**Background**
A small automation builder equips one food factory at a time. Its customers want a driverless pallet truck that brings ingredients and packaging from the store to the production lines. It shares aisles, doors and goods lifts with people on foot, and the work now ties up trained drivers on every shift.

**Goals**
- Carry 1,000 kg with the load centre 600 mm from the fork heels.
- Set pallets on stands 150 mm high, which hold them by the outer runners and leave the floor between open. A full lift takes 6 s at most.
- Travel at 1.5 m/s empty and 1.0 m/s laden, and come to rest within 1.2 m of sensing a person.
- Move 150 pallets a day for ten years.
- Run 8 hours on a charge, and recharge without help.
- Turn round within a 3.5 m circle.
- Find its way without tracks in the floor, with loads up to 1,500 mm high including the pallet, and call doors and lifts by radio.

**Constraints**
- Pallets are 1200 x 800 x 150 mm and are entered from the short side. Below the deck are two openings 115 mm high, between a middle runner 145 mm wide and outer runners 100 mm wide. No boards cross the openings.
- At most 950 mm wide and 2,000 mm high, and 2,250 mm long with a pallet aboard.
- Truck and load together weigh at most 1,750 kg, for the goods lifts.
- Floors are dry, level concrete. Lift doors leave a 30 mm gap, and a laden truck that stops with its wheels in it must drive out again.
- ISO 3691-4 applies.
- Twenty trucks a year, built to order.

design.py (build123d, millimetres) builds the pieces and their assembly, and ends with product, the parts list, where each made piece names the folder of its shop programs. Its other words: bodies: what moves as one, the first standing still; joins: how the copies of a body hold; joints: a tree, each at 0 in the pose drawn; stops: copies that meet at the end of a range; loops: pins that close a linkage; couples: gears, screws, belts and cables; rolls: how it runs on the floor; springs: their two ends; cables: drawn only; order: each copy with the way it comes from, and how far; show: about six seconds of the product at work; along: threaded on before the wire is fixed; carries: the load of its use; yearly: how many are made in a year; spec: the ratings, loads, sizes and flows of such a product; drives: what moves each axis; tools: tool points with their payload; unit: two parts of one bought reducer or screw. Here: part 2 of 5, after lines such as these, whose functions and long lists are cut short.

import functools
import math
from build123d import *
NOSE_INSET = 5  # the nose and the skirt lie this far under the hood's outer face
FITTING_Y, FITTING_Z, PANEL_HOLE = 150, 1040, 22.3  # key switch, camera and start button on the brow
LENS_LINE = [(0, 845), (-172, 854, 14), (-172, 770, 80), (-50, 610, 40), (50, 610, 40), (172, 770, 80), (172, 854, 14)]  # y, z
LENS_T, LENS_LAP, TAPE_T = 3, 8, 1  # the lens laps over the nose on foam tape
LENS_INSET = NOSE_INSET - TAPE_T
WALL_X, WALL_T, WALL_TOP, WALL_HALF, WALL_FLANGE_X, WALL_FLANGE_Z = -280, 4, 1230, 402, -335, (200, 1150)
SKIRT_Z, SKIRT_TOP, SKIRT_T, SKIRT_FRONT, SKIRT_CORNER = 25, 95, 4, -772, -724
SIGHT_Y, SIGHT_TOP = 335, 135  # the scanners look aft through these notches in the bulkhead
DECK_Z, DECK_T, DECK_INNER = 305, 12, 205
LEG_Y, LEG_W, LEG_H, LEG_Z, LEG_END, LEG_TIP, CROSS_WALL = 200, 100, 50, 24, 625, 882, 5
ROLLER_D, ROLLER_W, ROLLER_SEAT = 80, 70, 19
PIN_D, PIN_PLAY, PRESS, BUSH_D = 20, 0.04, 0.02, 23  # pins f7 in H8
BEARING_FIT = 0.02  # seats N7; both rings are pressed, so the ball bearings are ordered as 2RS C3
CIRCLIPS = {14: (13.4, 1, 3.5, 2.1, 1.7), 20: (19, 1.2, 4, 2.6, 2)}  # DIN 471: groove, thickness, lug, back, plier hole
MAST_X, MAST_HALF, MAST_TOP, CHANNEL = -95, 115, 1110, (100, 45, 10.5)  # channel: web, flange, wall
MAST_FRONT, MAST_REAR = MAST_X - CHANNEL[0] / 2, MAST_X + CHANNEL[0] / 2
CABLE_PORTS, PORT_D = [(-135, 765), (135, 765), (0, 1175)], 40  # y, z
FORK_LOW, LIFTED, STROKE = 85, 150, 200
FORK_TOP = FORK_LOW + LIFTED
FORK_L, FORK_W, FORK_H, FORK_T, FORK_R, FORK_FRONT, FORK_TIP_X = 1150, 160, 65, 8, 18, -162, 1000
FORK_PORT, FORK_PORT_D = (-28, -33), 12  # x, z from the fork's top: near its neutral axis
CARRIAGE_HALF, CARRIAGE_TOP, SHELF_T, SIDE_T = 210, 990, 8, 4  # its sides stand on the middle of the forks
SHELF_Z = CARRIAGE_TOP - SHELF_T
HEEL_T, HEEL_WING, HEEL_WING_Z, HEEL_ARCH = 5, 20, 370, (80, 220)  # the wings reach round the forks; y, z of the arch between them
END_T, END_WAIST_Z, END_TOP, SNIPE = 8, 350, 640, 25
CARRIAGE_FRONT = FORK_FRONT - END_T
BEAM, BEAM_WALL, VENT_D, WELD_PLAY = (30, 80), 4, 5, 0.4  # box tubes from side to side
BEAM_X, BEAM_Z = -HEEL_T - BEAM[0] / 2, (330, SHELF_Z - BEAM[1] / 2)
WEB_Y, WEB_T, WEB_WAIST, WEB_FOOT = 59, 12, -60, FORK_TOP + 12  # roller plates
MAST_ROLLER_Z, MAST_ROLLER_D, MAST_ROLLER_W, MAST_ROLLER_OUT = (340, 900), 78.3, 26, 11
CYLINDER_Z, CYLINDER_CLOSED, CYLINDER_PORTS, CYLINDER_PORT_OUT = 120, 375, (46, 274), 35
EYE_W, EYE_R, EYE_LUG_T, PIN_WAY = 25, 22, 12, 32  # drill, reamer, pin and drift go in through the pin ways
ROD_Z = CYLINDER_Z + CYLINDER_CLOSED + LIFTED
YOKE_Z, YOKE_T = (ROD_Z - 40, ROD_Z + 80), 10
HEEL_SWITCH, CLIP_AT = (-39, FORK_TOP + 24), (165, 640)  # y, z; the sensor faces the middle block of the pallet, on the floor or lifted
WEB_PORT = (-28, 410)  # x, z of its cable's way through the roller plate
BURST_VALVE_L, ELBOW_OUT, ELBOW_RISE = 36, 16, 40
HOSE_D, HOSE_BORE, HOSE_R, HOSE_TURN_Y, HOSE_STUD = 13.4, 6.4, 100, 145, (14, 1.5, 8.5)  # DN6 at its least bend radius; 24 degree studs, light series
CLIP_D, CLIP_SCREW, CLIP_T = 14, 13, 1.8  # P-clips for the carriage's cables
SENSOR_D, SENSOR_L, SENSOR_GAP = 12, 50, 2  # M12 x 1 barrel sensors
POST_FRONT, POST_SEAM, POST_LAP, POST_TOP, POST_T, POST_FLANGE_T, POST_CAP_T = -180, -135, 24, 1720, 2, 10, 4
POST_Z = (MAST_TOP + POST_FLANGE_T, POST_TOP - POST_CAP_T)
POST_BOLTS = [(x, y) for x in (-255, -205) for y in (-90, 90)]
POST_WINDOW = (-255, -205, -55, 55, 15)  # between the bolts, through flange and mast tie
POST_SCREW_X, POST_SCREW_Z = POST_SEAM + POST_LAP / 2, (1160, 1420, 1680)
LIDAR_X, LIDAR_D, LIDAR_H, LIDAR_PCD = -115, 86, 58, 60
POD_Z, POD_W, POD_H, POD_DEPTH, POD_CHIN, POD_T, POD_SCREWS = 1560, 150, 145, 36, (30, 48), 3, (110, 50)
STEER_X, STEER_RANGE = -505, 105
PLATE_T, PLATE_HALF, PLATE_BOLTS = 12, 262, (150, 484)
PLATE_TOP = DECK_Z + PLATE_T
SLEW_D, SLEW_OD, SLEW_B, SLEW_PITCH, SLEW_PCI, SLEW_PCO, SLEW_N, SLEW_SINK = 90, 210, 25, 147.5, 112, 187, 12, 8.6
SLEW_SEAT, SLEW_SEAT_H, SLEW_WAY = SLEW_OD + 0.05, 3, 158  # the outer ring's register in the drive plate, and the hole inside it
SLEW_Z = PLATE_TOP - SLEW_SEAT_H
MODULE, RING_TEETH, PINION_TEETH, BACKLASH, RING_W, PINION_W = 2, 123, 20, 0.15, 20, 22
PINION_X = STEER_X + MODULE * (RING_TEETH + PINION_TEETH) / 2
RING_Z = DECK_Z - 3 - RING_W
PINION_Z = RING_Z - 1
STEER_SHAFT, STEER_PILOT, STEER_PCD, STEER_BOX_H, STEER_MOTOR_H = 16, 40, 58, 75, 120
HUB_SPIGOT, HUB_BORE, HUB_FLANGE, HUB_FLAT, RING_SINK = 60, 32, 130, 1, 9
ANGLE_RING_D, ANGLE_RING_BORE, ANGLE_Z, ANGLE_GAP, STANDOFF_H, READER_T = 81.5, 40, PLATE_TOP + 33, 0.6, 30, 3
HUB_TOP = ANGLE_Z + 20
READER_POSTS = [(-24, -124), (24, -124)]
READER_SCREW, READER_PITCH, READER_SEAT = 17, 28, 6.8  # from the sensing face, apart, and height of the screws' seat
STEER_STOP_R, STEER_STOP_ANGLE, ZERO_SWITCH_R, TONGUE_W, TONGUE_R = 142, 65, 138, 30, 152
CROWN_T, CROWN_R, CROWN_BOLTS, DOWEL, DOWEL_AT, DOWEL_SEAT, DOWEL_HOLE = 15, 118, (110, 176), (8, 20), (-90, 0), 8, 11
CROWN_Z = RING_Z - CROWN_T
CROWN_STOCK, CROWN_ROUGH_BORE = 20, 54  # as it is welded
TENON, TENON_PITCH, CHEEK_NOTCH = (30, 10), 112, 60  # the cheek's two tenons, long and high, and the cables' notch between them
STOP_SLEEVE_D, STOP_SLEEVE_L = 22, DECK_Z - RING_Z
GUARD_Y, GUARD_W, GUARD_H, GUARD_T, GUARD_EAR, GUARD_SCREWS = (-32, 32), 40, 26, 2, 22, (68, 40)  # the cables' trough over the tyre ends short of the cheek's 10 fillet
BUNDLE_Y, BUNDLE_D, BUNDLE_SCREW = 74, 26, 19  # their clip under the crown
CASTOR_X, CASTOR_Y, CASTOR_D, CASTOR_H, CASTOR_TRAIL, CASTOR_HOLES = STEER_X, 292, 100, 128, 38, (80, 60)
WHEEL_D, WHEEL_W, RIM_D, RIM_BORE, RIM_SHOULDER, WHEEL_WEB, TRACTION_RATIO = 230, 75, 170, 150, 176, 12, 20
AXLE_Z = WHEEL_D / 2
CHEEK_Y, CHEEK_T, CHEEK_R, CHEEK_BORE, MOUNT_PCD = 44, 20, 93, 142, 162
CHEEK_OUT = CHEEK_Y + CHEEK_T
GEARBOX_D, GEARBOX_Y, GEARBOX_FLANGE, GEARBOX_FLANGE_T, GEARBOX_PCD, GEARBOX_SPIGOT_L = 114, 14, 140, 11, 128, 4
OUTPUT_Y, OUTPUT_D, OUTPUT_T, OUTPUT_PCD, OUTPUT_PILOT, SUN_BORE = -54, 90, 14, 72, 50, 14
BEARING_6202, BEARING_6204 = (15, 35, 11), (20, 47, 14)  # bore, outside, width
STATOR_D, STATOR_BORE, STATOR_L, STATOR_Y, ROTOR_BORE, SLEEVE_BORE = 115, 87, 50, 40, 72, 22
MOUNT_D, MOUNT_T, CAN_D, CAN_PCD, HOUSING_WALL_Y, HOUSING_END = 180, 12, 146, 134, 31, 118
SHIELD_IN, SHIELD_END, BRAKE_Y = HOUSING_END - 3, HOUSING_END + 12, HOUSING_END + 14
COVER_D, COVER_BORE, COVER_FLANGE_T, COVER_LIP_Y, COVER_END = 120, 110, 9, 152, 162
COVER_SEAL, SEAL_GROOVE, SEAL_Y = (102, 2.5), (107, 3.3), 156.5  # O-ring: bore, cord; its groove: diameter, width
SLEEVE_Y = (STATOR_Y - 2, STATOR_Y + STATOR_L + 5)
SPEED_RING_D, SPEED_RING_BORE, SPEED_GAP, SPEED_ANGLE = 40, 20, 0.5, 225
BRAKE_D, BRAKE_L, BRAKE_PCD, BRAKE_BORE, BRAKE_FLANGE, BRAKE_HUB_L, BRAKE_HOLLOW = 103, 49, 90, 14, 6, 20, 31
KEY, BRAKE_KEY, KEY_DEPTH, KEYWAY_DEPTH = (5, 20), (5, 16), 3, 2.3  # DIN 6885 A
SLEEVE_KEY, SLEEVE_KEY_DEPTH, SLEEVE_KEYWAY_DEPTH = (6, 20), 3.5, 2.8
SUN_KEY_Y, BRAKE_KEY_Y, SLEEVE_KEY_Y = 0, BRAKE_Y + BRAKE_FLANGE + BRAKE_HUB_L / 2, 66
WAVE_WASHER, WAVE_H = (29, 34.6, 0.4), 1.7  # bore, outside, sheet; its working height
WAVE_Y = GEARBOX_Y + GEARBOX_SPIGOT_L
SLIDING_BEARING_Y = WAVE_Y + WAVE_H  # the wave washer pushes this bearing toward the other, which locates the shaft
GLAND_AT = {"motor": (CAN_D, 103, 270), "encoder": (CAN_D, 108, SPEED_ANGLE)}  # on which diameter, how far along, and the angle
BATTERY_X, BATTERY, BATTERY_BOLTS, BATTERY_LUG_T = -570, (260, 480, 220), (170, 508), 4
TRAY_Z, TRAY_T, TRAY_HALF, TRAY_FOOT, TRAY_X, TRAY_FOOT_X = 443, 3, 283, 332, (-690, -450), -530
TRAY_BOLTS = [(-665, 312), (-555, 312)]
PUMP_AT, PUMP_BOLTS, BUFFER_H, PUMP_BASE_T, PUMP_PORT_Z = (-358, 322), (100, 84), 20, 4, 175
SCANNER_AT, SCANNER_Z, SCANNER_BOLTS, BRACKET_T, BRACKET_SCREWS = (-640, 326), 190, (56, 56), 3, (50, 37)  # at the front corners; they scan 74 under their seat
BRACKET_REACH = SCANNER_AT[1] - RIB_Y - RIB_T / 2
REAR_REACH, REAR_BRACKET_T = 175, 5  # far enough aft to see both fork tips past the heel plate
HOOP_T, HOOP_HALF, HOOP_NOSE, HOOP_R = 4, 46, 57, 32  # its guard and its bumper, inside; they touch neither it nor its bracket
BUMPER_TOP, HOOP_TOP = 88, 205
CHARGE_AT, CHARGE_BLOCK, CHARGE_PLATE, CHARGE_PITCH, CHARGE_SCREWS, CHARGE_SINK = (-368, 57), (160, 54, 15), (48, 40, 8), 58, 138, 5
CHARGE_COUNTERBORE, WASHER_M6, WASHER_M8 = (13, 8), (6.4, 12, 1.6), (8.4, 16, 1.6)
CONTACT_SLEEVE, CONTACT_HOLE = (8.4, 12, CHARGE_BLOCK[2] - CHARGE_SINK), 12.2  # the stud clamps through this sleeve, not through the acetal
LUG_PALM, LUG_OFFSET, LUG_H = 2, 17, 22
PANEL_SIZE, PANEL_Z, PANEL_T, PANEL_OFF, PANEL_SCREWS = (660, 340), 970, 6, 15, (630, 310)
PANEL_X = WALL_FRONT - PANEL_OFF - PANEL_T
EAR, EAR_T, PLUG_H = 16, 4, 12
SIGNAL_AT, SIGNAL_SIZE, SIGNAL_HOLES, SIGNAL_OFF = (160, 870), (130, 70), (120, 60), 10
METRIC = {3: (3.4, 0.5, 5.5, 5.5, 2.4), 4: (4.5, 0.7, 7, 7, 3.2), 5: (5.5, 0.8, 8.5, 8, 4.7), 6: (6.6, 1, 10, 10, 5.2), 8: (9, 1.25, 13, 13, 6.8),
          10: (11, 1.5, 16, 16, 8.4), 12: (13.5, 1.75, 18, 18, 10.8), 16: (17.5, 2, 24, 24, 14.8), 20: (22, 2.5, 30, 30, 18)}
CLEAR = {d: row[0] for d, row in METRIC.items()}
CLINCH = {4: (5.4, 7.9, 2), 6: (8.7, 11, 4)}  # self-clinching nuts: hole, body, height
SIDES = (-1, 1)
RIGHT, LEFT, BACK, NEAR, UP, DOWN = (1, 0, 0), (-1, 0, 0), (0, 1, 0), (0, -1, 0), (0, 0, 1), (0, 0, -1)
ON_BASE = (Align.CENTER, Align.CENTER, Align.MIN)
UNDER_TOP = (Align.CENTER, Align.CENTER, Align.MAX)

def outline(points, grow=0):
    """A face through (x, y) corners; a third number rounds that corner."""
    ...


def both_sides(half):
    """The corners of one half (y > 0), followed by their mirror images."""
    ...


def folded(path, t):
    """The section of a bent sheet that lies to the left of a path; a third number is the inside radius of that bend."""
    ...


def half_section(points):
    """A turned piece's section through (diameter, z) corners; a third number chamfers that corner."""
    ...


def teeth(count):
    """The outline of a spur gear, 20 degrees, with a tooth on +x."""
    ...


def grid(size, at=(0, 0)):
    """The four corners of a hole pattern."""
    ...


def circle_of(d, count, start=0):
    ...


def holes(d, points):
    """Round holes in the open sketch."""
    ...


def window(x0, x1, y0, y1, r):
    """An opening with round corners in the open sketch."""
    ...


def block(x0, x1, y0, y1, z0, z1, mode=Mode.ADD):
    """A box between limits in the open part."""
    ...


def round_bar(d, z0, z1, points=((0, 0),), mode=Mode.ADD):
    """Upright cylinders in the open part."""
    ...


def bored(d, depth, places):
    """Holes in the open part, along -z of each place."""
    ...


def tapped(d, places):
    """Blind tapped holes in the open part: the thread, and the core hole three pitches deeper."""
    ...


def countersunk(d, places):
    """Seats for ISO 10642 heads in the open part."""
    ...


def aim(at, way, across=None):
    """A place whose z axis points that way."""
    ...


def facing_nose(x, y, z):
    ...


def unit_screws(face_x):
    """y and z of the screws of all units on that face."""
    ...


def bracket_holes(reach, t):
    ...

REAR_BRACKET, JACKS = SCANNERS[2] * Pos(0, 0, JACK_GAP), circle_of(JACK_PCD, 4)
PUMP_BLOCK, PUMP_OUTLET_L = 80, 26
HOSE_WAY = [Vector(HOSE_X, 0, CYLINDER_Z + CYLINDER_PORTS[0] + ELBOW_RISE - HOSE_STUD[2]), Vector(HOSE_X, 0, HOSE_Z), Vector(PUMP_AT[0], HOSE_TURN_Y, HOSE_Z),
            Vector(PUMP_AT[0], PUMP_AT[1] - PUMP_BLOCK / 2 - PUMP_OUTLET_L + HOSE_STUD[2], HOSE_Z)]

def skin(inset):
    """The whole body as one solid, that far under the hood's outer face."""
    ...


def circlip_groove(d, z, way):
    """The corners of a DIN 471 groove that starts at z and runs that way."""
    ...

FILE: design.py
def make_heel_plate():  # drawn in y and z; 5 fillets on both faces run round each fork, and their toes on its top are ground smooth
    low, wing, (arch_y, arch_z) = FORK_TOP - FORK_H, LEG_Y + FORK_W / 2 + HEEL_WING, HEEL_ARCH
    half = [(arch_z, arch_y, 20), (low, arch_y, 4), (low, wing, 4), (FORK_TOP, wing, 40), (HEEL_WING_Z, CARRIAGE_HALF, 200), (SHELF_Z, CARRIAGE_HALF)]
    with BuildPart() as plate:
        with BuildSketch():
            add(outline([(y, z, *r) for z, y, *r in both_sides(half)]))
            with Locations(*[(s * LEG_Y, low) for s in SIDES]):
                RectangleRounded(FORK_W + WELD_PLAY, 2 * FORK_H, FORK_R + FORK_T, mode=Mode.SUBTRACT)
            holes(SENSOR_D, [HEEL_SWITCH])
            holes(4, [(s * CLIP_AT[0] - CLIP_SCREW, CLIP_AT[1]) for s in SIDES])
        extrude(amount=HEEL_T)
    return plate.part


def make_end_plate():  # drawn in y and z; it straddles the leg, and its horn stiffens the side's edge
    low, half, way = FORK_TOP - FORK_H, FORK_W / 2, LEG_W / 2 + 6
    line = [(FORK_TOP - FORK_T, way, 6), (low, way), (low, half), (FORK_TOP + 15, half, 20), (END_WAIST_Z, 22, 80), (END_TOP, 8, 4)]
    with BuildPart() as plate:
        extrude(outline([(y, z, *r) for z, y, *r in both_sides(line)]), amount=END_T)
    return plate.part


PIN_WAYS = [(MAST_X, z) for z in (*MAST_ROLLER_Z, ROD_Z)]


def make_carriage_side():  # its corner is sniped clear of the heel weld
    with BuildPart() as side:
        with BuildSketch():
            add(outline([(FORK_FRONT, FORK_TOP), (-HEEL_T, FORK_TOP), (-HEEL_T, SHELF_Z), (FORK_FRONT, SHELF_Z)]))
            holes(2 * SNIPE, [(-HEEL_T, FORK_TOP)])
            holes(PIN_WAY, PIN_WAYS)
            holes(VENT_D, [(BEAM_X, z) for z in BEAM_Z])
        extrude(amount=SIDE_T)
    return side.part


def make_carriage_beam():
    with BuildPart() as beam:
        with BuildSketch():
            RectangleRounded(*BEAM, 1.6 * BEAM_WALL)
            RectangleRounded(BEAM[0] - 2 * BEAM_WALL, BEAM[1] - 2 * BEAM_WALL, 0.6 * BEAM_WALL, mode=Mode.SUBTRACT)
        extrude(amount=LEG_Y - SIDE_T / 2, both=True)
    return beam.part


def make_carriage_shelf():
    with BuildPart() as shelf:
        extrude(outline(both_sides([(0, CARRIAGE_HALF, 2), (CARRIAGE_FRONT, CARRIAGE_HALF, 6), (CARRIAGE_FRONT, MAST_HALF + 6, 6), (MAST_REAR + 7, MAST_HALF + 6, 12)])), amount=SHELF_T)
    return shelf.part


def make_roller_plate():
    nose, seat = MAST_X - 34, BEAM_X - BEAM[0] / 2
    lower, upper = MAST_ROLLER_Z
    (a, b), (c, _) = ([z + s * (BEAM[1] + WELD_PLAY) / 2 for s in SIDES] for z in BEAM_Z)
    notches = [(-HEEL_T, a), (seat, a, 6), (seat, b, 6), (-HEEL_T, b), (-HEEL_T, c), (seat, c, 6), (seat, SHELF_Z)]  # for the beams
    with BuildPart() as plate:
        with BuildSketch():
            add(outline([(-HEEL_T, WEB_FOOT), *notches, (WEB_WAIST, SHELF_Z), (nose, upper + 25, 25), (nose, upper - 25, 25), (WEB_WAIST, upper - 130, 40),
                         (WEB_WAIST, lower + 130, 40), (nose, lower + 25, 25), (nose, lower - 25, 25), (WEB_WAIST, WEB_FOOT)]))
            holes(PIN_D, [(MAST_X, z) for z in MAST_ROLLER_Z])
            holes(FORK_PORT_D, [WEB_PORT])
        extrude(amount=WEB_T)
    return plate.part


def make_yoke_plate():
    with BuildPart() as plate:
        block(WEB_WAIST, -HEEL_T, WEB_T / 2 - WEB_Y, WEB_Y - WEB_T / 2, 0, YOKE_T)
    return plate.part


def make_lift_lug():
    low, high = YOKE_Z
    with BuildPart() as lug:
        with BuildSketch():
            add(outline([(-HEEL_T, low), (-HEEL_T, high), (WEB_WAIST, high), (MAST_X - 26, ROD_Z + 22, 20), (MAST_X - 26, ROD_Z - EYE_R, 16), (WEB_WAIST - 8, ROD_Z - EYE_R - 4), (WEB_WAIST, low)]))
            holes(PIN_D, [(MAST_X, ROD_Z)])
        extrude(amount=EYE_LUG_T)
    return lug.part


# ================================================================ post

POST_SCREWS = [aim((POST_SCREW_X, s * MAST_HALF, z), (0, s, 0)) for s in SIDES for z in POST_SCREW_Z]
POD = facing_nose(POST_FRONT, 0, POD_Z)
POD_BOSSES = grid(POD_SCREWS, (0, POD_H - 48))
POD_EYE = aim((0, POD_CHIN[1] / 2, POD_DEPTH - POD_CHIN[0] / 2), (0, -POD_CHIN[0], POD_CHIN[1]))


def make_post_flange():
    with BuildPart() as flange:
        with BuildSketch():
            add(outline(both_sides([(WALL_X + 10, MAST_HALF + 4, 10), (MAST_REAR + 4, MAST_HALF + 4, 6)])))
            window(POST_FRONT + 15, MAST_REAR - 20, -60, 60, 15)
            window(*POST_WINDOW)
            holes(CLEAR[8], POST_BOLTS)
        extrude(amount=POST_FLANGE_T)
    return flange.part


def make_post_shell():
    with BuildPart() as shell:
        extrude(Pos(0, 0, POST_Z[0]) * folded(both_sides([(POST_SEAM, MAST_HALF), (MAST_REAR, MAST_HALF, 2 * POST_T)])[::-1], POST_T), amount=POST_Z[1] - POST_Z[0])
        bored(CLEAR[4], POST_T, POST_SCREWS)
    return shell.part


def make_post_cover():
    half = MAST_HALF - POST_T
    with BuildPart() as cover:
        extrude(Pos(0, 0, POST_Z[0] + 10) * folded(both_sides([(POST_SEAM + POST_LAP, half), (POST_FRONT, half, 4 * POST_T)]), POST_T), amount=POST_Z[1] - POST_Z[0] - 13)
        bored(CLINCH[4][0], 2 * POST_T, POST_SCREWS)
        bored(PORT_D, POST_T, [facing_nose(POST_FRONT, *CABLE_PORTS[2])])
        bored(CLEAR[4], POST_T, [POD * Pos(*p) for p in POD_BOSSES])
        bored(76, POST_T, [POD * Pos(0, 52)])
    return cover.part


def make_post_cap():
    with BuildPart() as cap:
        with BuildSketch():
            add(outline(both_sides([(POST_FRONT, MAST_HALF, 12), (MAST_REAR, MAST_HALF, 3 * POST_T)])))
            holes(20, [(LIDAR_X, 0)])
            holes(CLEAR[4], [(LIDAR_X + x, y) for x, y in circle_of(LIDAR_PCD, 4, 45)])
        extrude(amount=POST_CAP_T)
    return cap.part


def pod_body(inset):
    side = [(0, -10), (POD_H, -10), (POD_H, POD_DEPTH, 10), (POD_CHIN[1], POD_DEPTH, 24), (0, POD_DEPTH - POD_CHIN[0], 5)]
    with BuildPart() as body:
        extrude(Plane.YZ * outline(side, -inset), amount=POD_W, both=True)
        with BuildSketch(Plane.XZ):
            with Locations((0, POD_DEPTH / 2 - 20)):
                RectangleRounded(POD_W - 2 * inset, POD_DEPTH + 42 - 2 * inset, 16 - inset)
        extrude(amount=2 * POD_H, both=True, mode=Mode.INTERSECT)
        with BuildSketch():
            with Locations((0, POD_H / 2)):
                RectangleRounded(POD_W + 2 - 2 * inset, POD_H + 2 - 2 * inset, 22 - inset)
        extrude(amount=2 * POD_DEPTH, mode=Mode.INTERSECT)
    return body.part


def make_pod():
    with BuildPart() as pod:
        add(pod_body(0))
        add(pod_body(POD_T), mode=Mode.SUBTRACT)
        round_bar(10, 0, POD_DEPTH - 1, POD_BOSSES)
        round_bar(3.2, 0, 14, POD_BOSSES, Mode.SUBTRACT)
        bored(PANEL_HOLE, 10, [POD_EYE * Pos(0, 0, 3)])
    return pod.part


# ================================================================ steering

STEER_STOPS = [(STEER_STOP_R * math.cos(math.radians(STEER_STOP_ANGLE)), s * STEER_STOP_R * math.sin(math.radians(STEER_STOP_ANGLE))) for s in SIDES]
STEER_BOX_SCREWS = [(PINION_X - STEER_X + x, y) for x, y in circle_of(STEER_PCD, 4, 45)]
ANGLE_READER_SCREWS = [(s * READER_PITCH / 2, -ANGLE_RING_D / 2 - ANGLE_GAP - READER_SCREW) for s in SIDES]


def drive_plate_blank():
    with BuildPart() as plate:
        with BuildSketch():
            add(outline(both_sides([(-162, 90, 30), (-98, PLATE_HALF, 14), (98, PLATE_HALF, 14), (186, 50, 20)])))
            holes(SLEW_WAY, [(0, 0)])
            holes(CLEAR[12], grid(PLATE_BOLTS))
            holes(STEER_PILOT, [(PINION_X - STEER_X, 0)])
            holes(CLEAR[5], STEER_BOX_SCREWS)
            holes(12, STEER_STOPS)
            holes(SENSOR_D, [(-ZERO_SWITCH_R, 0)])
            holes(6, READER_POSTS)
        extrude(amount=PLATE_T)
        countersunk(5, [aim((*p, 0), DOWN) for p in STEER_BOX_SCREWS])
    return plate.part


def make_drive_plate():  # the bearing's register and the gearmotor's pilot give the gears their centre distance
    with BuildPart() as plate:
        add(drive_plate_blank())
        round_bar(SLEW_SEAT, PLATE_T - SLEW_SEAT_H, PLATE_T, mode=Mode.SUBTRACT)
        round_bar(8, 0, PLATE_T, circle_of(SLEW_PCO, SLEW_N), Mode.SUBTRACT)
    return plate.part


STEERING_HUB = [(HUB_BORE, CROWN_Z + 8, 1.5), (HUB_SPIGOT - 0.03, CROWN_Z + 8, 1), (HUB_SPIGOT - 0.03, RING_Z + RING_W), (HUB_FLANGE, RING_Z + RING_W, 0.5), (HUB_FLANGE, SLEW_Z, 0.5),
                (SLEW_D - 0.02, SLEW_Z), (SLEW_D - 0.02, SLEW_Z + SLEW_B - 1, 1), (56, SLEW_Z + SLEW_B - 1), (56, ANGLE_Z, 0.5), (ANGLE_RING_BORE - 0.02, ANGLE_Z),
                (ANGLE_RING_BORE - 0.02, HUB_TOP, 0.8), (HUB_BORE, HUB_TOP, 0.5)]
HUB_FLAT_X, HUB_FLAT_Z = ANGLE_RING_BORE / 2 - HUB_FLAT, ANGLE_Z + 10


def make_steering_hub():
    with BuildPart() as hub:
        revolve(half_section(STEERING_HUB), Axis.Z)
        round_bar(CLEAR[8], RING_Z + RING_W, SLEW_Z, circle_of(SLEW_PCI, SLEW_N), Mode.SUBTRACT)
        block(HUB_FLAT_X, ANGLE_RING_BORE, -10, 10, HUB_FLAT_Z, HUB_TOP, Mode.SUBTRACT)  # for the set screw of the angle ring
    return hub.part


def gear_blank(count, bore, width):
    tip = MODULE * (count + 2)
    return [(bore, 0, 0.5), (tip, 0), (tip, width), (bore, width, 0.5)]


@functools.cache
def make_ring_gear():
    with BuildPart() as gear:
        revolve(half_section(gear_blank(RING_TEETH, HUB_SPIGOT, RING_W)), Axis.Z)
        extrude(teeth(RING_TEETH), amount=RING_W, mode=Mode.INTERSECT)
        round_bar(CLEAR[8], 0, RING_W, circle_of(SLEW_PCI, SLEW_N), Mode.SUBTRACT)
        round_bar(14, 0, RING_SINK, circle_of(SLEW_PCI, SLEW_N), Mode.SUBTRACT)
        round_bar(10, 0, RING_W, grid(CROWN_BOLTS), Mode.SUBTRACT)
        round_bar(DOWEL[0], 0, RING_W, [DOWEL_AT], Mode.SUBTRACT)
    return gear.part


def make_pinion():
    with BuildPart() as pinion:
        revolve(half_section(gear_blank(PINION_TEETH, STEER_SHAFT, PINION_W)), Axis.Z)
        extrude(teeth(PINION_TEETH), amount=PINION_W, mode=Mode.INTERSECT)
        block(0, STEER_SHAFT / 2 + KEYWAY_DEPTH, -KEY[0] / 2, KEY[0] / 2, 0, PINION_W, Mode.SUBTRACT)  # DIN 6885
    return pinion.part


STOP_SLEEVE = [(13, 0, 0.5), (STOP_SLEEVE_D, 0, 0.5), (STOP_SLEEVE_D, STOP_SLEEVE_L, 0.5), (13, STOP_SLEEVE_L, 0.5)]


def make_stop_sleeve():  # the stop screw clamps it to the drive plate, and it takes the bending
    with BuildPart() as sleeve:
        revolve(half_section(STOP_SLEEVE), Axis.Z)
    return sleeve.part


READER_PLATE_HOLE = 6.1  # close on its screws, so that the reader keeps its gap


def make_reader_plate():
    with BuildPart() as plate:
        with BuildSketch():
            add(outline([(-22, -48, 4), (-36, -136, 6), (36, -136, 6), (22, -48, 4)]))
            holes(READER_PLATE_HOLE, READER_POSTS)
            holes(3, ANGLE_READER_SCREWS)
        extrude(amount=READER_T)
    return plate.part


BUNDLE_SCREW_AT = (BUNDLE_SCREW, BUNDLE_Y)
CROWN_TAPS = [*grid(GUARD_SCREWS), BUNDLE_SCREW_AT]


def crown_blank(t):
    with BuildPart() as crown:
        with BuildSketch() as plan:
            Circle(CROWN_R)
            add(outline(both_sides([(0, TONGUE_W / 2), (-TONGUE_R, TONGUE_W / 2, 3)])))  # the tongue meets the stops
            fillet([v for v in plan.vertices() if -CROWN_R < v.X < 0], 8)
            holes(CROWN_ROUGH_BORE, [(0, 0)])
            with Locations(*[(s * TENON_PITCH / 2, CHEEK_Y + CHEEK_T / 2) for s in SIDES]):  # the cheek's tenons are plug welded in these slots
                Rectangle(TENON[0] + WELD_PLAY, CHEEK_T + WELD_PLAY, mode=Mode.SUBTRACT)
        extrude(amount=t)
    return crown.part


def make_crown():  # its top face, pilot and holes are cut after welding, true to the cheek's face and bore
    with BuildPart() as crown:
        add(crown_blank(CROWN_T))
        round_bar(HUB_SPIGOT, 0, CROWN_T, mode=Mode.SUBTRACT)
        round_bar(CLEAR[10], 0, CROWN_T, grid(CROWN_BOLTS), Mode.SUBTRACT)
        round_bar(5, 0, CROWN_T, CROWN_TAPS, Mode.SUBTRACT)
        seat = half_section([(0, 0), (DOWEL[0], 0), (DOWEL[0], 0.3 * DOWEL[0] - DOWEL_HOLE), (0, -DOWEL_HOLE)])  # blind, so that the dowel can't drop out
        revolve(Pos(*DOWEL_AT, CROWN_T) * seat, Axis((*DOWEL_AT, 0), UP), mode=Mode.SUBTRACT)
    return crown.part


def make_cable_guard():  # it hangs under z = 0
    path = [(GUARD_W / 2 + GUARD_T + GUARD_EAR, 0), (GUARD_W / 2, 0, GUARD_T), (GUARD_W / 2, GUARD_T - GUARD_H, GUARD_T)]
    with BuildPart() as guard:
        extrude(Plane.XZ.offset(-GUARD_Y[0]) * folded([*path, *[(-p[0], *p[1:]) for p in path[::-1]]], GUARD_T), amount=GUARD_Y[0] - GUARD_Y[1])
        round_bar(CLEAR[5], -GUARD_T, 0, grid(GUARD_SCREWS), Mode.SUBTRACT)
    return guard.part


# ================================================================ traction: z runs along the axle, -y is up
# One housing, piloted in the cheek, carries the gearbox and both bearings of the rotor; the wheel is screwed to the gearbox from the free side.

MOUNT_SCREWS, CAN_SCREWS, BRAKE_SCREWS = circle_of(MOUNT_PCD, 8, 22.5), circle_of(CAN_PCD, 4, 22.5), circle_of(BRAKE_PCD, 3, SPEED_ANGLE)
GEARBOX_SCREWS, OUTPUT_SCREWS = circle_of(GEARBOX_PCD, 8), circle_of(OUTPUT_PCD, 8)
SPEED_READER = Rot(0, 0, SPEED_ANGLE - 90) * Pos(0, SPEED_RING_D / 2 + SPEED_GAP, SHIELD_IN) * Rot(180, 0, 0)
SPEED_READER_SCREWS = [SPEED_READER * Pos(s * READER_PITCH / 2, -READER_SCREW) for s in SIDES]
GLANDS = {name: Rot(0, 0, angle) * aim((d / 2, 0, y), RIGHT) for name, (d, y, angle) in GLAND_AT.items()}


def make_wheel_cheek():  # tenoned into the crown, with a 10 fillet on each face that stops at the notch
    top = AXLE_Z - CROWN_Z
    with BuildPart() as cheek:
        with BuildSketch(Plane.XY.offset(CHEEK_Y)):
            Circle(CHEEK_R)
            add(outline([(-CHEEK_R, 0), (-CHEEK_R, top), (CHEEK_R, top), (CHEEK_R, 0)]))
            holes(CHEEK_BORE, [(0, 0)])
            holes(8, MOUNT_SCREWS)
            with Locations(*[(s * TENON_PITCH / 2, top - TENON[1] / 2) for s in SIDES]):
                Rectangle(*TENON)
            window(-CHEEK_NOTCH / 2, CHEEK_NOTCH / 2, top - GUARD_H, top + GUARD_H, 8)  # for the cables
        extrude(amount=CHEEK_T)
    return cheek.part

# the rim has the nominal size of a press-on tyre, DIN 7845, whose band is sold under size
WHEEL_FACE = OUTPUT_Y - WHEEL_WEB
WHEEL_HUB = [(OUTPUT_PILOT, WHEEL_FACE, 0.5), (RIM_SHOULDER, WHEEL_FACE, 8), (RIM_SHOULDER, -WHEEL_W / 2, 0.5), (RIM_D, -WHEEL_W / 2), (RIM_D, WHEEL_W / 2, 1.5), (RIM_BORE, WHEEL_W / 2, 1),
             (RIM_BORE, OUTPUT_Y, 5), (OUTPUT_PILOT, OUTPUT_Y, 0.5)]


def make_wheel_hub():
    with BuildPart() as hub:
        revolve(half_section(WHEEL_HUB), Axis.Z)
        round_bar(CLEAR[8], WHEEL_FACE, OUTPUT_Y, OUTPUT_SCREWS, Mode.SUBTRACT)
    return hub.part


JOURNAL, SHAFT_COLLAR = BEARING_6202[0] + 0.01, 26
SHAFT_START, SHAFT_END, FRONT_SHOULDER = SUN_KEY_Y - 14, BRAKE_KEY_Y + 14, SLIDING_BEARING_Y + BEARING_6202[2]
BEARING_END = HOUSING_END + BEARING_6202[2]
HUB_FACES = [BRAKE_KEY_Y + s * (BRAKE_HUB_L / 2 + 0.05) for s in SIDES]  # a circlip stands at each face of the brake's hub
ROTOR_SHAFT = [(0, SHAFT_START), (SUN_BORE - 0.02, SHAFT_START, 0.5), (SUN_BORE - 0.02, WAVE_Y - 1.5), (JOURNAL, WAVE_Y), (JOURNAL, FRONT_SHOULDER), (20, FRONT_SHOULDER, 0.4), (20, SLEEVE_Y[0] - 5),
               (SHAFT_COLLAR, SLEEVE_Y[0] - 5, 0.4), (SHAFT_COLLAR, SLEEVE_Y[0], 0.4), (SLEEVE_BORE + 2 * PRESS, SLEEVE_Y[0]), (SLEEVE_BORE + 2 * PRESS, SLEEVE_Y[1] - 2), (SPEED_RING_BORE - 0.02, SLEEVE_Y[1] + 1),
               (SPEED_RING_BORE - 0.02, HOUSING_END, 0.4), (JOURNAL, HOUSING_END), (JOURNAL, BEARING_END), (BRAKE_BORE - 0.02, BEARING_END + 1.5),
               *circlip_groove(BRAKE_BORE - 0.02, HUB_FACES[0], -1)[::-1], *circlip_groove(BRAKE_BORE - 0.02, HUB_FACES[1], 1), (BRAKE_BORE - 0.02, SHAFT_END, 0.5), (0, SHAFT_END)]
KEY_SEATS = [aim((0, d / 2 - KEY_DEPTH, y), BACK, UP) for d, y in ((SUN_BORE, SUN_KEY_Y), (BRAKE_BORE, BRAKE_KEY_Y))]
SLEEVE_KEY_SEAT = aim((0, SLEEVE_BORE / 2 - SLEEVE_KEY_DEPTH, SLEEVE_KEY_Y), BACK, UP)


def make_rotor_shaft():
    with BuildPart() as shaft:
        revolve(half_section(ROTOR_SHAFT), Axis.Z)
        for seat, (width, length) in zip([*KEY_SEATS, SLEEVE_KEY_SEAT], (KEY, BRAKE_KEY, SLEEVE_KEY)):
            with BuildSketch(Plane(seat)):
                SlotOverall(length, width)
            extrude(amount=width, mode=Mode.SUBTRACT)
    return shaft.part


ROTOR_SLEEVE = [(SLEEVE_BORE, SLEEVE_Y[0], 0.5), (ROTOR_BORE - 0.05, SLEEVE_Y[0], 1), (ROTOR_BORE - 0.05, SLEEVE_Y[1] - 3), (78, SLEEVE_Y[1] - 3), (78, SLEEVE_Y[1], 0.5), (SLEEVE_BORE, SLEEVE_Y[1], 0.5)]


def make_rotor_sleeve():
    with BuildPart() as sleeve:
        revolve(half_section(ROTOR_SLEEVE), Axis.Z)
        block(0, SLEEVE_BORE / 2 + SLEEVE_KEYWAY_DEPTH, -SLEEVE_KEY[0] / 2, SLEEVE_KEY[0] / 2, *SLEEVE_Y, Mode.SUBTRACT)  # DIN 6885: the fit eases as the motor warms
    return sleeve.part


# the housing's small bore, H7, takes the gearbox's spigot and the sliding bearing
MOUNT_END = CHEEK_OUT + MOUNT_T
MOTOR_HOUSING = [(BEARING_6202[1], GEARBOX_Y, 0.5), (GEARBOX_FLANGE, GEARBOX_Y, 0.5), (GEARBOX_FLANGE, CHEEK_Y - 3), (CHEEK_BORE - 0.1, CHEEK_Y), (CHEEK_BORE - 0.1, CHEEK_OUT), (MOUNT_D, CHEEK_OUT, 0.5),
                 (MOUNT_D, MOUNT_END, 0.5), (CAN_D, MOUNT_END), (CAN_D, HOUSING_END, 0.5), (STATOR_D + 0.05, HOUSING_END, 0.8), (STATOR_D + 0.05, STATOR_Y), (111, STATOR_Y), (111, HOUSING_WALL_Y),
                 (BEARING_6202[1], HOUSING_WALL_Y, 0.8)]
END_SHIELD = [(BEARING_6202[1] - BEARING_FIT, SHIELD_IN, 0.8), (STATOR_D, SHIELD_IN, 0.8), (STATOR_D, HOUSING_END), (CAN_D, HOUSING_END, 0.5), (CAN_D, SHIELD_END, 0.5), (COVER_BORE - 0.05, SHIELD_END),
              (COVER_BORE - 0.05, BRAKE_Y, 0.5), (29, BRAKE_Y, 0.5), (29, BEARING_END), (BEARING_6202[1] - BEARING_FIT, BEARING_END)]
COVER_FLANGE_END = SHIELD_END + COVER_FLANGE_T
COVER_LIP, SEAL_FLANKS = BRAKE_D + 0.4, [SEAL_Y + s * SEAL_GROOVE[1] / 2 for s in SIDES]
BRAKE_COVER = [(COVER_LIP, COVER_END, 0.8), (COVER_D, COVER_END, 1), (COVER_D, COVER_FLANGE_END), (CAN_D, COVER_FLANGE_END, 0.5), (CAN_D, SHIELD_END, 0.5), (COVER_BORE, SHIELD_END, 0.5), (COVER_BORE, COVER_LIP_Y),
               (COVER_LIP, COVER_LIP_Y), (COVER_LIP, SEAL_FLANKS[0]), *[(SEAL_GROOVE[0], y) for y in SEAL_FLANKS], (COVER_LIP, SEAL_FLANKS[1])]


def make_motor_housing():
    with BuildPart() as housing:
        revolve(half_section(MOTOR_HOUSING), Axis.Z)
        round_bar(CLEAR[8], CHEEK_OUT, MOUNT_END, MOUNT_SCREWS, Mode.SUBTRACT)
        tapped(6, [aim((*p, GEARBOX_Y), DOWN) for p in GEARBOX_SCREWS] + [Pos(*p, HOUSING_END) for p in CAN_SCREWS])
        bored(20, 20, [GLANDS["motor"]])
        bored(12, 20, [GLANDS["encoder"]])
    return housing.part


def make_end_shield():
    with BuildPart() as shield:
        revolve(half_section(END_SHIELD), Axis.Z)
        round_bar(CLEAR[6], HOUSING_END, SHIELD_END, CAN_SCREWS, Mode.SUBTRACT)
        tapped(3, SPEED_READER_SCREWS)
        tapped(5, [Pos(*p, BRAKE_Y) for p in BRAKE_SCREWS])
    return shield.part


def make_brake_cover():  # a sleeve over the disc that seals on the magnet; the brake slides into it with its lead trailing
    with BuildPart() as cover:
        revolve(half_section(BRAKE_COVER), Axis.Z)
        round_bar(CLEAR[6], SHIELD_END, COVER_FLANGE_END, CAN_SCREWS, Mode.SUBTRACT)
    return cover.part


# ================================================================ trays, brackets and contacts

def make_battery_tray():
    front, rear = TRAY_X
    path = [(-TRAY_FOOT, DECK_Z), (TRAY_T - TRAY_HALF, DECK_Z, TRAY_T), (TRAY_T - TRAY_HALF, TRAY_Z - TRAY_T, TRAY_T)]
    with BuildPart() as tray:
        extrude(Plane.YZ.offset(front) * folded([*path, *[(-p[0], *p[1:]) for p in path[::-1]]], TRAY_T), amount=rear - front)
        extrude(Plane.XZ * outline([(TRAY_FOOT_X, DECK_Z), (rear, DECK_Z), (rear, TRAY_Z - 40), (TRAY_FOOT_X, DECK_Z + 30)]), amount=400, both=True, mode=Mode.SUBTRACT)
        round_bar(CLEAR[8], DECK_Z, DECK_Z + TRAY_T, [(x, s * y) for s in SIDES for x, y in TRAY_BOLTS], Mode.SUBTRACT)
        round_bar(CLINCH[6][0], TRAY_Z - TRAY_T, TRAY_Z, grid(BATTERY_BOLTS, (BATTERY_X, 0)), Mode.SUBTRACT)
        with BuildSketch(Plane.XY.offset(TRAY_Z)):
            with Locations((BATTERY_X, 0)):
                with GridLocations(0, 150, 1, 3):
                    RectangleRounded(150, 110, 15)
        extrude(amount=-TRAY_T, mode=Mode.SUBTRACT)
    return tray.part


def make_scanner_bracket(reach=BRACKET_REACH, t=BRACKET_T, nose=36):  # the scanner hangs under z = 0
    with BuildPart() as bracket:
        extrude(Plane.YZ * folded([(-reach, BRACKET_SCREWS[1] + 15), (-reach, 0, t), (nose, 0)], t), amount=40, both=True)
        round_bar(CLEAR[5], 0, t, grid(SCANNER_BOLTS), Mode.SUBTRACT)
        round_bar(22, 0, t, mode=Mode.SUBTRACT)
        bored(CLEAR[6], t, bracket_holes(reach, t))
    return bracket.part


def make_rear_bracket():  # the scanner's screws draw it up against the jack screws
    with BuildPart() as bracket:
        add(make_scanner_bracket(REAR_REACH, REAR_BRACKET_T, 39))
        fillet(bracket.edges().filter_by(Axis.Z).group_by(Axis.Y)[-1], 10)
        round_bar(5, 0, REAR_BRACKET_T, JACKS, Mode.SUBTRACT)
    return bracket.part


def hoop_section():
    """A U from the bulkhead round the rear scanner."""
    return folded(both_sides([(0, HOOP_HALF), (REAR_REACH + HOOP_NOSE, HOOP_HALF, HOOP_R)]), HOOP_T)


def make_scanner_bumper():  # under the scanner's sight, welded to the bulkhead where the skirt backs it
    with BuildPart() as bumper:
        extrude(Pos(0, 0, SKIRT_Z) * hoop_section(), amount=BUMPER_TOP - SKIRT_Z)
    return bumper.part


def make_scanner_guard():  # over the scanner's sight; its roots rise to where the deck backs the bulkhead
    run_out = REAR_REACH - 10
    with BuildPart() as guard:
        extrude(Pos(0, 0, SIGHT_TOP) * hoop_section(), amount=DECK_Z - SIGHT_TOP)
        extrude(Plane.XZ * outline([(15, DECK_Z), (run_out, HOOP_TOP), (2 * REAR_REACH, HOOP_TOP), (2 * REAR_REACH, DECK_Z)]), amount=2 * HOOP_HALF, both=True, mode=Mode.SUBTRACT)
    return guard.part


def make_electronics_plate():
    with BuildPart() as plate:
        with BuildSketch():
            RectangleRounded(*PANEL_SIZE, 10)
            holes(CLEAR[6], grid(PANEL_SCREWS))
            holes(4, [(-y, z - PANEL_Z) for y, z in unit_screws(PANEL_X)])
            holes(3, grid(SIGNAL_HOLES, (-SIGNAL_AT[0], SIGNAL_AT[1] - PANEL_Z)))
        extrude(amount=PANEL_T)
    return plate.part


CONTACTS = [(s * CHARGE_PITCH / 2, 0) for s in SIDES]
CHARGE_HOLES = [(s * CHARGE_SCREWS / 2, 0) for s in SIDES]


def make_charging_block():
    height = CHARGE_BLOCK[2]
    with BuildPart() as base:
        Box(*CHARGE_BLOCK, align=ON_BASE)
        with BuildSketch(Plane.XY.offset(height)):
            with Locations(*CONTACTS):
                RectangleRounded(CHARGE_PLATE[0] + 0.4, CHARGE_PLATE[1] + 0.4, 6)
        extrude(amount=-CHARGE_SINK, mode=Mode.SUBTRACT)
        round_bar(CONTACT_HOLE, 0, height, CONTACTS, Mode.SUBTRACT)
        round_bar(CLEAR[6], 0, height, CHARGE_HOLES, Mode.SUBTRACT)
        round_bar(CHARGE_COUNTERBORE[0], height - CHARGE_COUNTERBORE[1], height, CHARGE_HOLES, Mode.SUBTRACT)
    return base.part


def make_charging_plate():
    with BuildPart() as plate:
        with BuildSketch():
            RectangleRounded(*CHARGE_PLATE[:2], 6)
            holes(CLEAR[8], [(0, 0)])
        extrude(amount=CHARGE_PLATE[2])
        countersunk(8, [Pos(0, 0, CHARGE_PLATE[2])])
    return plate.part


# ================================================================ standard parts

def hexagon(across_flats, z0, z1, mode=Mode.ADD, turn=0):
    """A hexagonal prism in the open part."""
    with BuildSketch(Plane.XY.offset(z0)) as section:
        RegularPolygon(across_flats / 2, 6, major_radius=False, rotation=turn)
    extrude(section.sketch, amount=z1 - z0, mode=mode)


def keyway(bore, z0, z1):
    """A bore with its DIN 6885 keyway toward +y in the open part."""
    round_bar(bore, z0, z1, mode=Mode.SUBTRACT)
    block(-KEY[0] / 2, KEY[0] / 2, 0, bore / 2 + KEYWAY_DEPTH, z0, z1, Mode.SUBTRACT)


def thread(d, pitch, place, length, male=False):
    """A thread that runs along -z of its place."""
    return {"male": male, "d": d, "pitch": pitch, "from": list(place.position), "to": list((place * Pos(0, 0, -length)).position)}


def tapped_holes(d, depth, places):
    return [thread(d, METRIC[d][1], place, depth) for place in places]


@functools.cache
def make_ring(bore, outside, width):
    with BuildPart() as ring:
        revolve(half_section([(bore, 0, 0.3), (outside, 0, 0.3), (outside, width, 0.3), (bore, width, 0.3)]), Axis.Z)
    return ring.part


def raceway(d, width, depth):
    return [(d, 0), (d, width / 2 - abs(depth)), (d + 2 * depth, width / 2), (d, width / 2 + abs(depth)), (d, width)]


def make_shaft_bearing_ring(seat_d, race_d):
    width = BEARING_6202[2]
    with BuildPart() as ring:
        revolve(half_section([*raceway(race_d, width, -1), (seat_d, width, 0.3), (seat_d, 0, 0.3)]), Axis.Z)
    return ring.part


@functools.cache
def make_fastener(name):
    """A screw or nut, by the name that it is bought under."""
    standard, size = FASTENERS[name].split()
    d, length = (float(n) for n in (size.lstrip("M") + "x0").split("x")[:2])
    _, _, head, flats, nut = METRIC[round(d)]
    with BuildPart() as part:
        if standard in ("ISO4032", "ISO4035", "ISO7040"):
            hexagon(flats, 0, d / 2 if standard == "ISO4035" else nut)
            if standard == "ISO7040":
                round_bar(0.94 * flats, 0, 1.15 * d)
            round_bar(d, 0, 2 * d, mode=Mode.SUBTRACT)
        elif standard == "CLINCH":
            shank, body, height = CLINCH[d]
            round_bar(shank, -0.9, 0)
            round_bar(body, 0, height)
            round_bar(d, -1, height, mode=Mode.SUBTRACT)
        else:
            round_bar(d, -length, 0)
        if standard == "ISO4762":
            round_bar(head, 0, d)
            hexagon(0.8 * d, 0.45 * d, d, Mode.SUBTRACT)
        elif standard == "ISO4017":
            hexagon(flats, 0, 0.625 * d)
        elif standard == "ISO10642":
            Cone(d / 2, 1.12 * d, 0.62 * d, align=UNDER_TOP)
            hexagon(0.6 * d, -0.44 * d, 0, Mode.SUBTRACT)
        elif standard == "ISO4026":
            hexagon(0.5 * d, -0.5 * d, 0, Mode.SUBTRACT)
        elif standard in ("ISO7380", "TAPPING"):
            round_bar(1.75 * d if d > 5 else 1.9 * d, 0, 0.55 * d if standard == "ISO7380" else 0.83 * d)
            fillet(part.edges().sort_by(Axis.Z)[-1], 0.45 * d)
            hexagon(0.6 * d, 0.2 * d, d, Mode.SUBTRACT)
    return part.part


def make_dowel():
    d, length = DOWEL
    with BuildPart() as dowel:
        revolve(half_section([(0, 0), (d + 0.01, 0, 0.8), (d + 0.01, length, 0.8), (0, length)]), Axis.Z)
    return dowel.part


def make_hub_bush():  # its flange lies on z = 0
    with BuildPart() as bush:
        revolve(half_section([(HUB_BORE - 4, -12, 0.5), (HUB_BORE, -12, 0.5), (HUB_BORE, 0), (HUB_BORE + 6, 0), (HUB_BORE + 6, 2), (HUB_BORE - 4, 2, 1.5)]), Axis.Z)
    return bush.part


def make_key(width, length):
    with BuildPart() as key:
        with BuildSketch():
            SlotOverall(length, width)
        extrude(amount=width)
    return key.part


def make_wave_washer():
    bore, outside, sheet = WAVE_WASHER
    rise = (WAVE_H - sheet) / 2
    rims = [Edge.make_spline([(x, y, rise + rise * math.cos(3 * math.atan2(y, x))) for x, y in circle_of(d, 36)], periodic=True) for d in (bore, outside)]
    with BuildPart() as washer:
        extrude(Face.make_surface_from_curves(*rims), amount=sheet, dir=UP)
    return washer.part


def make_contact_lug():
    with BuildPart() as lug:
        with BuildSketch():
            with Locations((0, LUG_OFFSET / 2)):
                SlotOverall(LUG_OFFSET + 14, 14, rotation=90)
            holes(WASHER_M8[0], [(0, 0)])
        extrude(amount=LUG_PALM)
        round_bar(11, 0, LUG_H, [(0, LUG_OFFSET)])
    return lug.part


@functools.cache
def make_circlip(d):
    groove, t, lug, back, eye = CIRCLIPS[d]
    r = groove / 2
    with BuildPart() as clip:
        with BuildSketch():
            with Locations((0, 0.5)):
                Circle(r + back - 0.5)
            with Locations((0, -r)):
                Rectangle(2.9 * lug, 2 * lug)
            Circle(r + lug, mode=Mode.INTERSECT)
            Circle(r, mode=Mode.SUBTRACT)
            with Locations((0, -r)):
                Rectangle(0.9 * lug, 3 * lug, mode=Mode.SUBTRACT)
            holes(eye, [(s * 0.95 * lug, -r - 0.3 * lug) for s in SIDES])
        extrude(amount=t)
    return clip.part


@functools.cache
def make_standoff(d, height, stud):
    with BuildPart() as standoff:
        hexagon(METRIC[d][3], 0, height, turn=30)
        round_bar(d, -stud, 0)
        round_bar(d, height - 2 * d, height, mode=Mode.SUBTRACT)
    return standoff.part


def make_panel_nut():
    with BuildPart() as nut:
        hexagon(27, 0, 3)
        round_bar(22, 0, 3, mode=Mode.SUBTRACT)
    return nut.part


def make_grommet(hole, bore, panel, lip):
    """Its flange lies on z = 0, and its lip snaps out under the panel; without a bore it is a blank."""
    flange, edge = hole + min(8, hole / 2), [0.8] if bore else []
    with BuildPart() as grommet:
        revolve(half_section([(bore, 2.2, *edge), (flange, 2.2, 1), (flange, 0), (hole, 0), (hole, -panel), (hole + 2 * lip, -panel), (hole + 2 * lip, -panel - 2.2, 1), (bore, -panel - 2.2, *edge)]), Axis.Z)
    return grommet.part


def make_edge_trim(size, panel):
    """Rubber trim round a cable opening, from z = 0 down through the panel."""
    length, width, corner = size
    with BuildPart() as trim:
        for grow, z0, z1, mode in ((3, 0, 1.5, Mode.ADD), (0, -panel, 0, Mode.ADD), (0.8, -panel - 1.5, -panel, Mode.ADD), (-1.5, -panel - 1.5, 1.5, Mode.SUBTRACT)):
            with BuildSketch(Plane.XY.offset(z0)):
                RectangleRounded(length + 2 * grow, width + 2 * grow, corner + grow)
            extrude(amount=z1 - z0, mode=mode)
    return trim.part


GLAND_H = {12: 22, 20: 27}


def make_gland(d, cable):
    with BuildPart() as gland:
        round_bar(d + 4.5, 5.5, GLAND_H[d])
        fillet(gland.edges().sort_by(Axis.Z)[-1], 3)
        round_bar(d, -8, 6)
        hexagon(1.25 * d, 0, 3.5)
        round_bar(cable, -8, GLAND_H[d], mode=Mode.SUBTRACT)
    return gland.part


def make_lens_tape():
    with BuildPart() as tape:
        add(skin(LENS_INSET))
        add(skin(NOSE_INSET), mode=Mode.SUBTRACT)
        extrude(Plane.YZ.offset(-650) * (outline(LENS_LINE, -1) - outline(LENS_LINE, 1 - LENS_LAP)), amount=-200, mode=Mode.INTERSECT)
    return tape.part


def make_cable_clip(d, screw, hole):  # the cables run along y
    with BuildPart() as clip:
        with BuildSketch():
            with Locations((screw / 2 + 3, 0)):
                Rectangle(screw + 6, 12)
            holes(hole, [(screw, 0)])
        extrude(amount=CLIP_T)
        with Locations((0, 0, d / 2 + 0.1)):
            Cylinder(d / 2, 14, rotation=(90, 0, 0))
            Cylinder(d / 2 - 2, 14, rotation=(90, 0, 0), mode=Mode.SUBTRACT)
    return clip.part


# ================================================================ bought units

ROLLER_STUD_L, MAST_ROLLER_END = 33, MAST_ROLLER_OUT + MAST_ROLLER_W


def make_load_roller():
    with BuildPart() as roller:
        revolve(half_section(both_sides([(ROLLER_D, ROLLER_W / 2, 2), (BEARING_6204[1] - BEARING_FIT, ROLLER_W / 2), (BEARING_6204[1] - BEARING_FIT, ROLLER_SEAT), (41, ROLLER_SEAT)])), Axis.Z)
    return roller.part


def make_mast_roller():
    with BuildPart() as roller:
        revolve(half_section([(45.1, MAST_ROLLER_OUT), (MAST_ROLLER_D, MAST_ROLLER_OUT, 2), (MAST_ROLLER_D, MAST_ROLLER_END, 2), (55, MAST_ROLLER_END), (55, MAST_ROLLER_END - 4), (45.1, MAST_ROLLER_END - 4)]), Axis.Z)
    return roller.part


def make_roller_stud():
    web = MAST_HALF - CHANNEL[2] - WEB_Y - WEB_T / 2
    with BuildPart() as stud:
        revolve(half_section([(0, -ROLLER_STUD_L), (PIN_D, -ROLLER_STUD_L, 1), (PIN_D, 0), (54, 0), (54, MAST_ROLLER_OUT - 0.2), (45, MAST_ROLLER_OUT - 0.2), (45, MAST_ROLLER_END - 3.8),
                              (54, MAST_ROLLER_END - 3.8), (54, MAST_ROLLER_END), (0, MAST_ROLLER_END)]), Axis.Z)
        with Locations((0, 0, web - 0.2 - 11)):
            Cylinder(11, 18, rotation=(0, 90, 0))
    return stud.part


CASTOR_PLATE, CASTOR_AXLE_Z = (100, 85, 3), CASTOR_D / 2 - CASTOR_H


def make_castor_plate():
    with BuildPart() as plate:
        with BuildSketch():
            RectangleRounded(*CASTOR_PLATE[:2], 8)
            holes(CLEAR[8], grid(CASTOR_HOLES))
        extrude(amount=-CASTOR_PLATE[2])
        round_bar(64, -13, 0)
        round_bar(14, -16, 0)  # king pin
        round_bar(26, -19, -15.7)
    return plate.part


def make_castor_fork():
    with BuildPart() as fork:
        extrude(Plane.XZ * outline([(-22, -13), (24, -13), (CASTOR_TRAIL + 18, CASTOR_AXLE_Z - 14, 12), (CASTOR_TRAIL - 16, CASTOR_AXLE_Z - 14, 12)]), amount=24.5, both=True)
        block(-40, 80, -22, 22, -CASTOR_H, -15.5, Mode.SUBTRACT)
        round_bar(64, -15.5, -13)
        round_bar(14.2, -16, 0, mode=Mode.SUBTRACT)
        with Locations((CASTOR_TRAIL, 0, CASTOR_AXLE_Z)):
            Cylinder(5, 56, rotation=(90, 0, 0))
    return fork.part


def make_castor_wheel():
    with BuildPart() as wheel:
        revolve(half_section(both_sides([(CASTOR_D, 16, 4), (76, 16), (72, 6), (34, 6), (30, 21.8), (10.1, 21.8)])), Axis.Z)
    return wheel.part


CYLINDER_BORE, CYLINDER_FLOOR, PISTON_L, CYLINDER_END = 40, 42, 32, 339
OIL_PORTS = [aim((-CYLINDER_PORT_OUT, 0, z), LEFT, UP) for z in CYLINDER_PORTS]
G_QUARTER = (13.2, 1.337)  # G 1/4


def cylinder_eye(z):
    with Locations((0, 0, z)):
        Cylinder(20, EYE_W, rotation=(90, 0, 0))
        Cylinder(PIN_D / 2, EYE_W + 1, rotation=(90, 0, 0), mode=Mode.SUBTRACT)


def make_cylinder_barrel():
    with BuildPart() as barrel:
        round_bar(50, 24, CYLINDER_END)
        block(-12, 12, -EYE_W / 2, EYE_W / 2, 12, 24)
        cylinder_eye(0)
        with Locations(*OIL_PORTS):
            Cylinder(11, 14, align=UNDER_TOP)
        round_bar(CYLINDER_BORE, CYLINDER_FLOOR, CYLINDER_FLOOR + PISTON_L + STROKE, mode=Mode.SUBTRACT)
        round_bar(25.1, CYLINDER_FLOOR, CYLINDER_END, mode=Mode.SUBTRACT)
        bored(G_QUARTER[0], 12, OIL_PORTS)
        bored(6, 20, OIL_PORTS)
    return barrel.part


def make_cylinder_rod():
    with BuildPart() as rod:
        round_bar(CYLINDER_BORE - 0.1, CYLINDER_FLOOR, CYLINDER_FLOOR + PISTON_L)
        round_bar(25, CYLINDER_FLOOR, CYLINDER_CLOSED - 24)
        round_bar(24, CYLINDER_FLOOR, CYLINDER_CLOSED - 12)
        cylinder_eye(CYLINDER_CLOSED)
    return rod.part


def make_burst_valve():
    with BuildPart() as valve:
        round_bar(G_QUARTER[0], -10, 0)
        hexagon(19, 0, BURST_VALVE_L)
        round_bar(G_QUARTER[0], BURST_VALVE_L - 12, BURST_VALVE_L, mode=Mode.SUBTRACT)
        round_bar(6, -10, BURST_VALVE_L, mode=Mode.SUBTRACT)
    return valve.part


ELBOW_STUD = aim((ELBOW_RISE, 0, ELBOW_OUT), RIGHT)


def make_elbow():
    with BuildPart() as elbow:
        round_bar(G_QUARTER[0], -10, 0)
        hexagon(19, 0, 6)
        block(-9, 9, -9, 9, 6, ELBOW_OUT + 9)
        with Locations(ELBOW_STUD):
            Cylinder(HOSE_STUD[0] / 2, ELBOW_RISE - 9, align=UNDER_TOP)
        round_bar(6, -10, ELBOW_OUT + 3, mode=Mode.SUBTRACT)
        bored(5, ELBOW_RISE, [ELBOW_STUD])
    return elbow.part


HOSE_NUT, HOSE_SEAT, HOSE_END_L = 17, 26, 52
HOSE_ENDS = [aim(tuple(HOSE_WAY[0]), UP), aim(tuple(HOSE_WAY[-1]), NEAR)]


def make_hose_end():
    with BuildPart() as end:
        hexagon(17, 0, HOSE_NUT)
        revolve(half_section([(0, HOSE_NUT), (14, HOSE_NUT), (14, HOSE_NUT + 5), (18.5, HOSE_NUT + 5, 1), (18.5, HOSE_END_L, 1), (0, HOSE_END_L)]), Axis.Z)
        round_bar(HOSE_STUD[0], 0, HOSE_STUD[2], mode=Mode.SUBTRACT)
        round_bar(HOSE_D + 0.1, HOSE_SEAT, HOSE_END_L, mode=Mode.SUBTRACT)
        round_bar(5, 0, HOSE_SEAT, mode=Mode.SUBTRACT)
    return end.part


def make_hose():
    start, end = (place * Pos(0, 0, HOSE_SEAT) for place in HOSE_ENDS)
    with BuildPart() as hose:
        with BuildLine() as way:
            FilletPolyline(start.position, *HOSE_WAY[1:-1], end.position, radius=HOSE_R)
        with BuildSketch(Plane(start)):
            Circle(HOSE_D / 2)
            Circle(HOSE_BORE / 2, mode=Mode.SUBTRACT)
        sweep(path=way.line)
    return hose.part


def make_breather():
    with BuildPart() as breather:
        round_bar(G_QUARTER[0], -8, 0)
        hexagon(17, 0, 5)
        round_bar(13, 5, 16)
    return breather.part


PUMP_TOP = 350
PUMP_TERMINALS = [(s * 20, -10, PUMP_TOP + PLUG_H) for s in SIDES]
PUMP_OUTLET, PUMP_PLUG = aim((0, -PUMP_BLOCK / 2 - PUMP_OUTLET_L, PUMP_PORT_Z), NEAR), (0, 22, PUMP_TOP + PLUG_H)


def make_power_unit():
    with BuildPart() as unit:
        with BuildSketch():
            RectangleRounded(PUMP_BOLTS[0] + 30, PUMP_BOLTS[1] + 30, 15)
            holes(CLEAR[8], grid(PUMP_BOLTS))
        extrude(amount=PUMP_BASE_T)
        round_bar(96, 0, PUMP_PORT_Z - 22)  # tank
        block(-PUMP_BLOCK / 2, PUMP_BLOCK / 2, -PUMP_BLOCK / 2, PUMP_BLOCK / 2, PUMP_PORT_Z - 22, PUMP_PORT_Z + 22)  # valve block
        round_bar(84, PUMP_PORT_Z + 22, PUMP_TOP)  # motor with its start solenoid
        round_bar(14, PUMP_TOP, PUMP_TOP + PLUG_H, [p[:2] for p in (*PUMP_TERMINALS, PUMP_PLUG)])
        with Locations(PUMP_OUTLET):
            Cylinder(HOSE_STUD[0] / 2, PUMP_OUTLET_L, align=UNDER_TOP)
        bored(5, PUMP_OUTLET_L, [PUMP_OUTLET])
        with Locations(aim((0, PUMP_BLOCK / 2 + 20, PUMP_PORT_Z), BACK)):
            Cylinder(17, 20, align=UNDER_TOP)  # lowering valve
    return unit.part


def make_buffer():
    with BuildPart() as buffer:
        round_bar(30, 0, BUFFER_H)
        round_bar(8, -20, 0)
        round_bar(8, BUFFER_H - 9, BUFFER_H, mode=Mode.SUBTRACT)
    return buffer.part


def make_slewing_outer_ring():
    with BuildPart() as ring:
        revolve(half_section([*raceway(SLEW_PITCH + 0.05, SLEW_B, 6), (SLEW_OD, SLEW_B, 1), (SLEW_OD, 0, 1)]), Axis.Z)
        round_bar(CLEAR[8], 0, SLEW_B, circle_of(SLEW_PCO, SLEW_N), Mode.SUBTRACT)
        round_bar(14, SLEW_B - SLEW_SINK, SLEW_B, circle_of(SLEW_PCO, SLEW_N), Mode.SUBTRACT)
    return ring.part


def make_slewing_inner_ring():
    with BuildPart() as ring:
        revolve(half_section([*raceway(SLEW_PITCH - 0.05, SLEW_B, 6), (SLEW_D, SLEW_B, 1), (SLEW_D, 0, 1)]), Axis.Z)
        round_bar(8, 0, SLEW_B, circle_of(SLEW_PCI, SLEW_N), Mode.SUBTRACT)
    return ring.part


STEER_BOX_HOLES = [aim((*p, 0), DOWN) for p in circle_of(STEER_PCD, 4, 45)]
STEER_TOP, STEER_SHAFT_END = STEER_BOX_H + STEER_MOTOR_H, PINION_Z + 0.5 - PLATE_TOP
STEER_PLUGS = [(0, -30 - PLUG_H, STEER_TOP - drop) for drop in (50, 20)]  # power, feedback
STEER_KEY = aim((STEER_SHAFT / 2 - KEY_DEPTH, 0, STEER_SHAFT_END + 1 + KEY[1] / 2), RIGHT, UP)
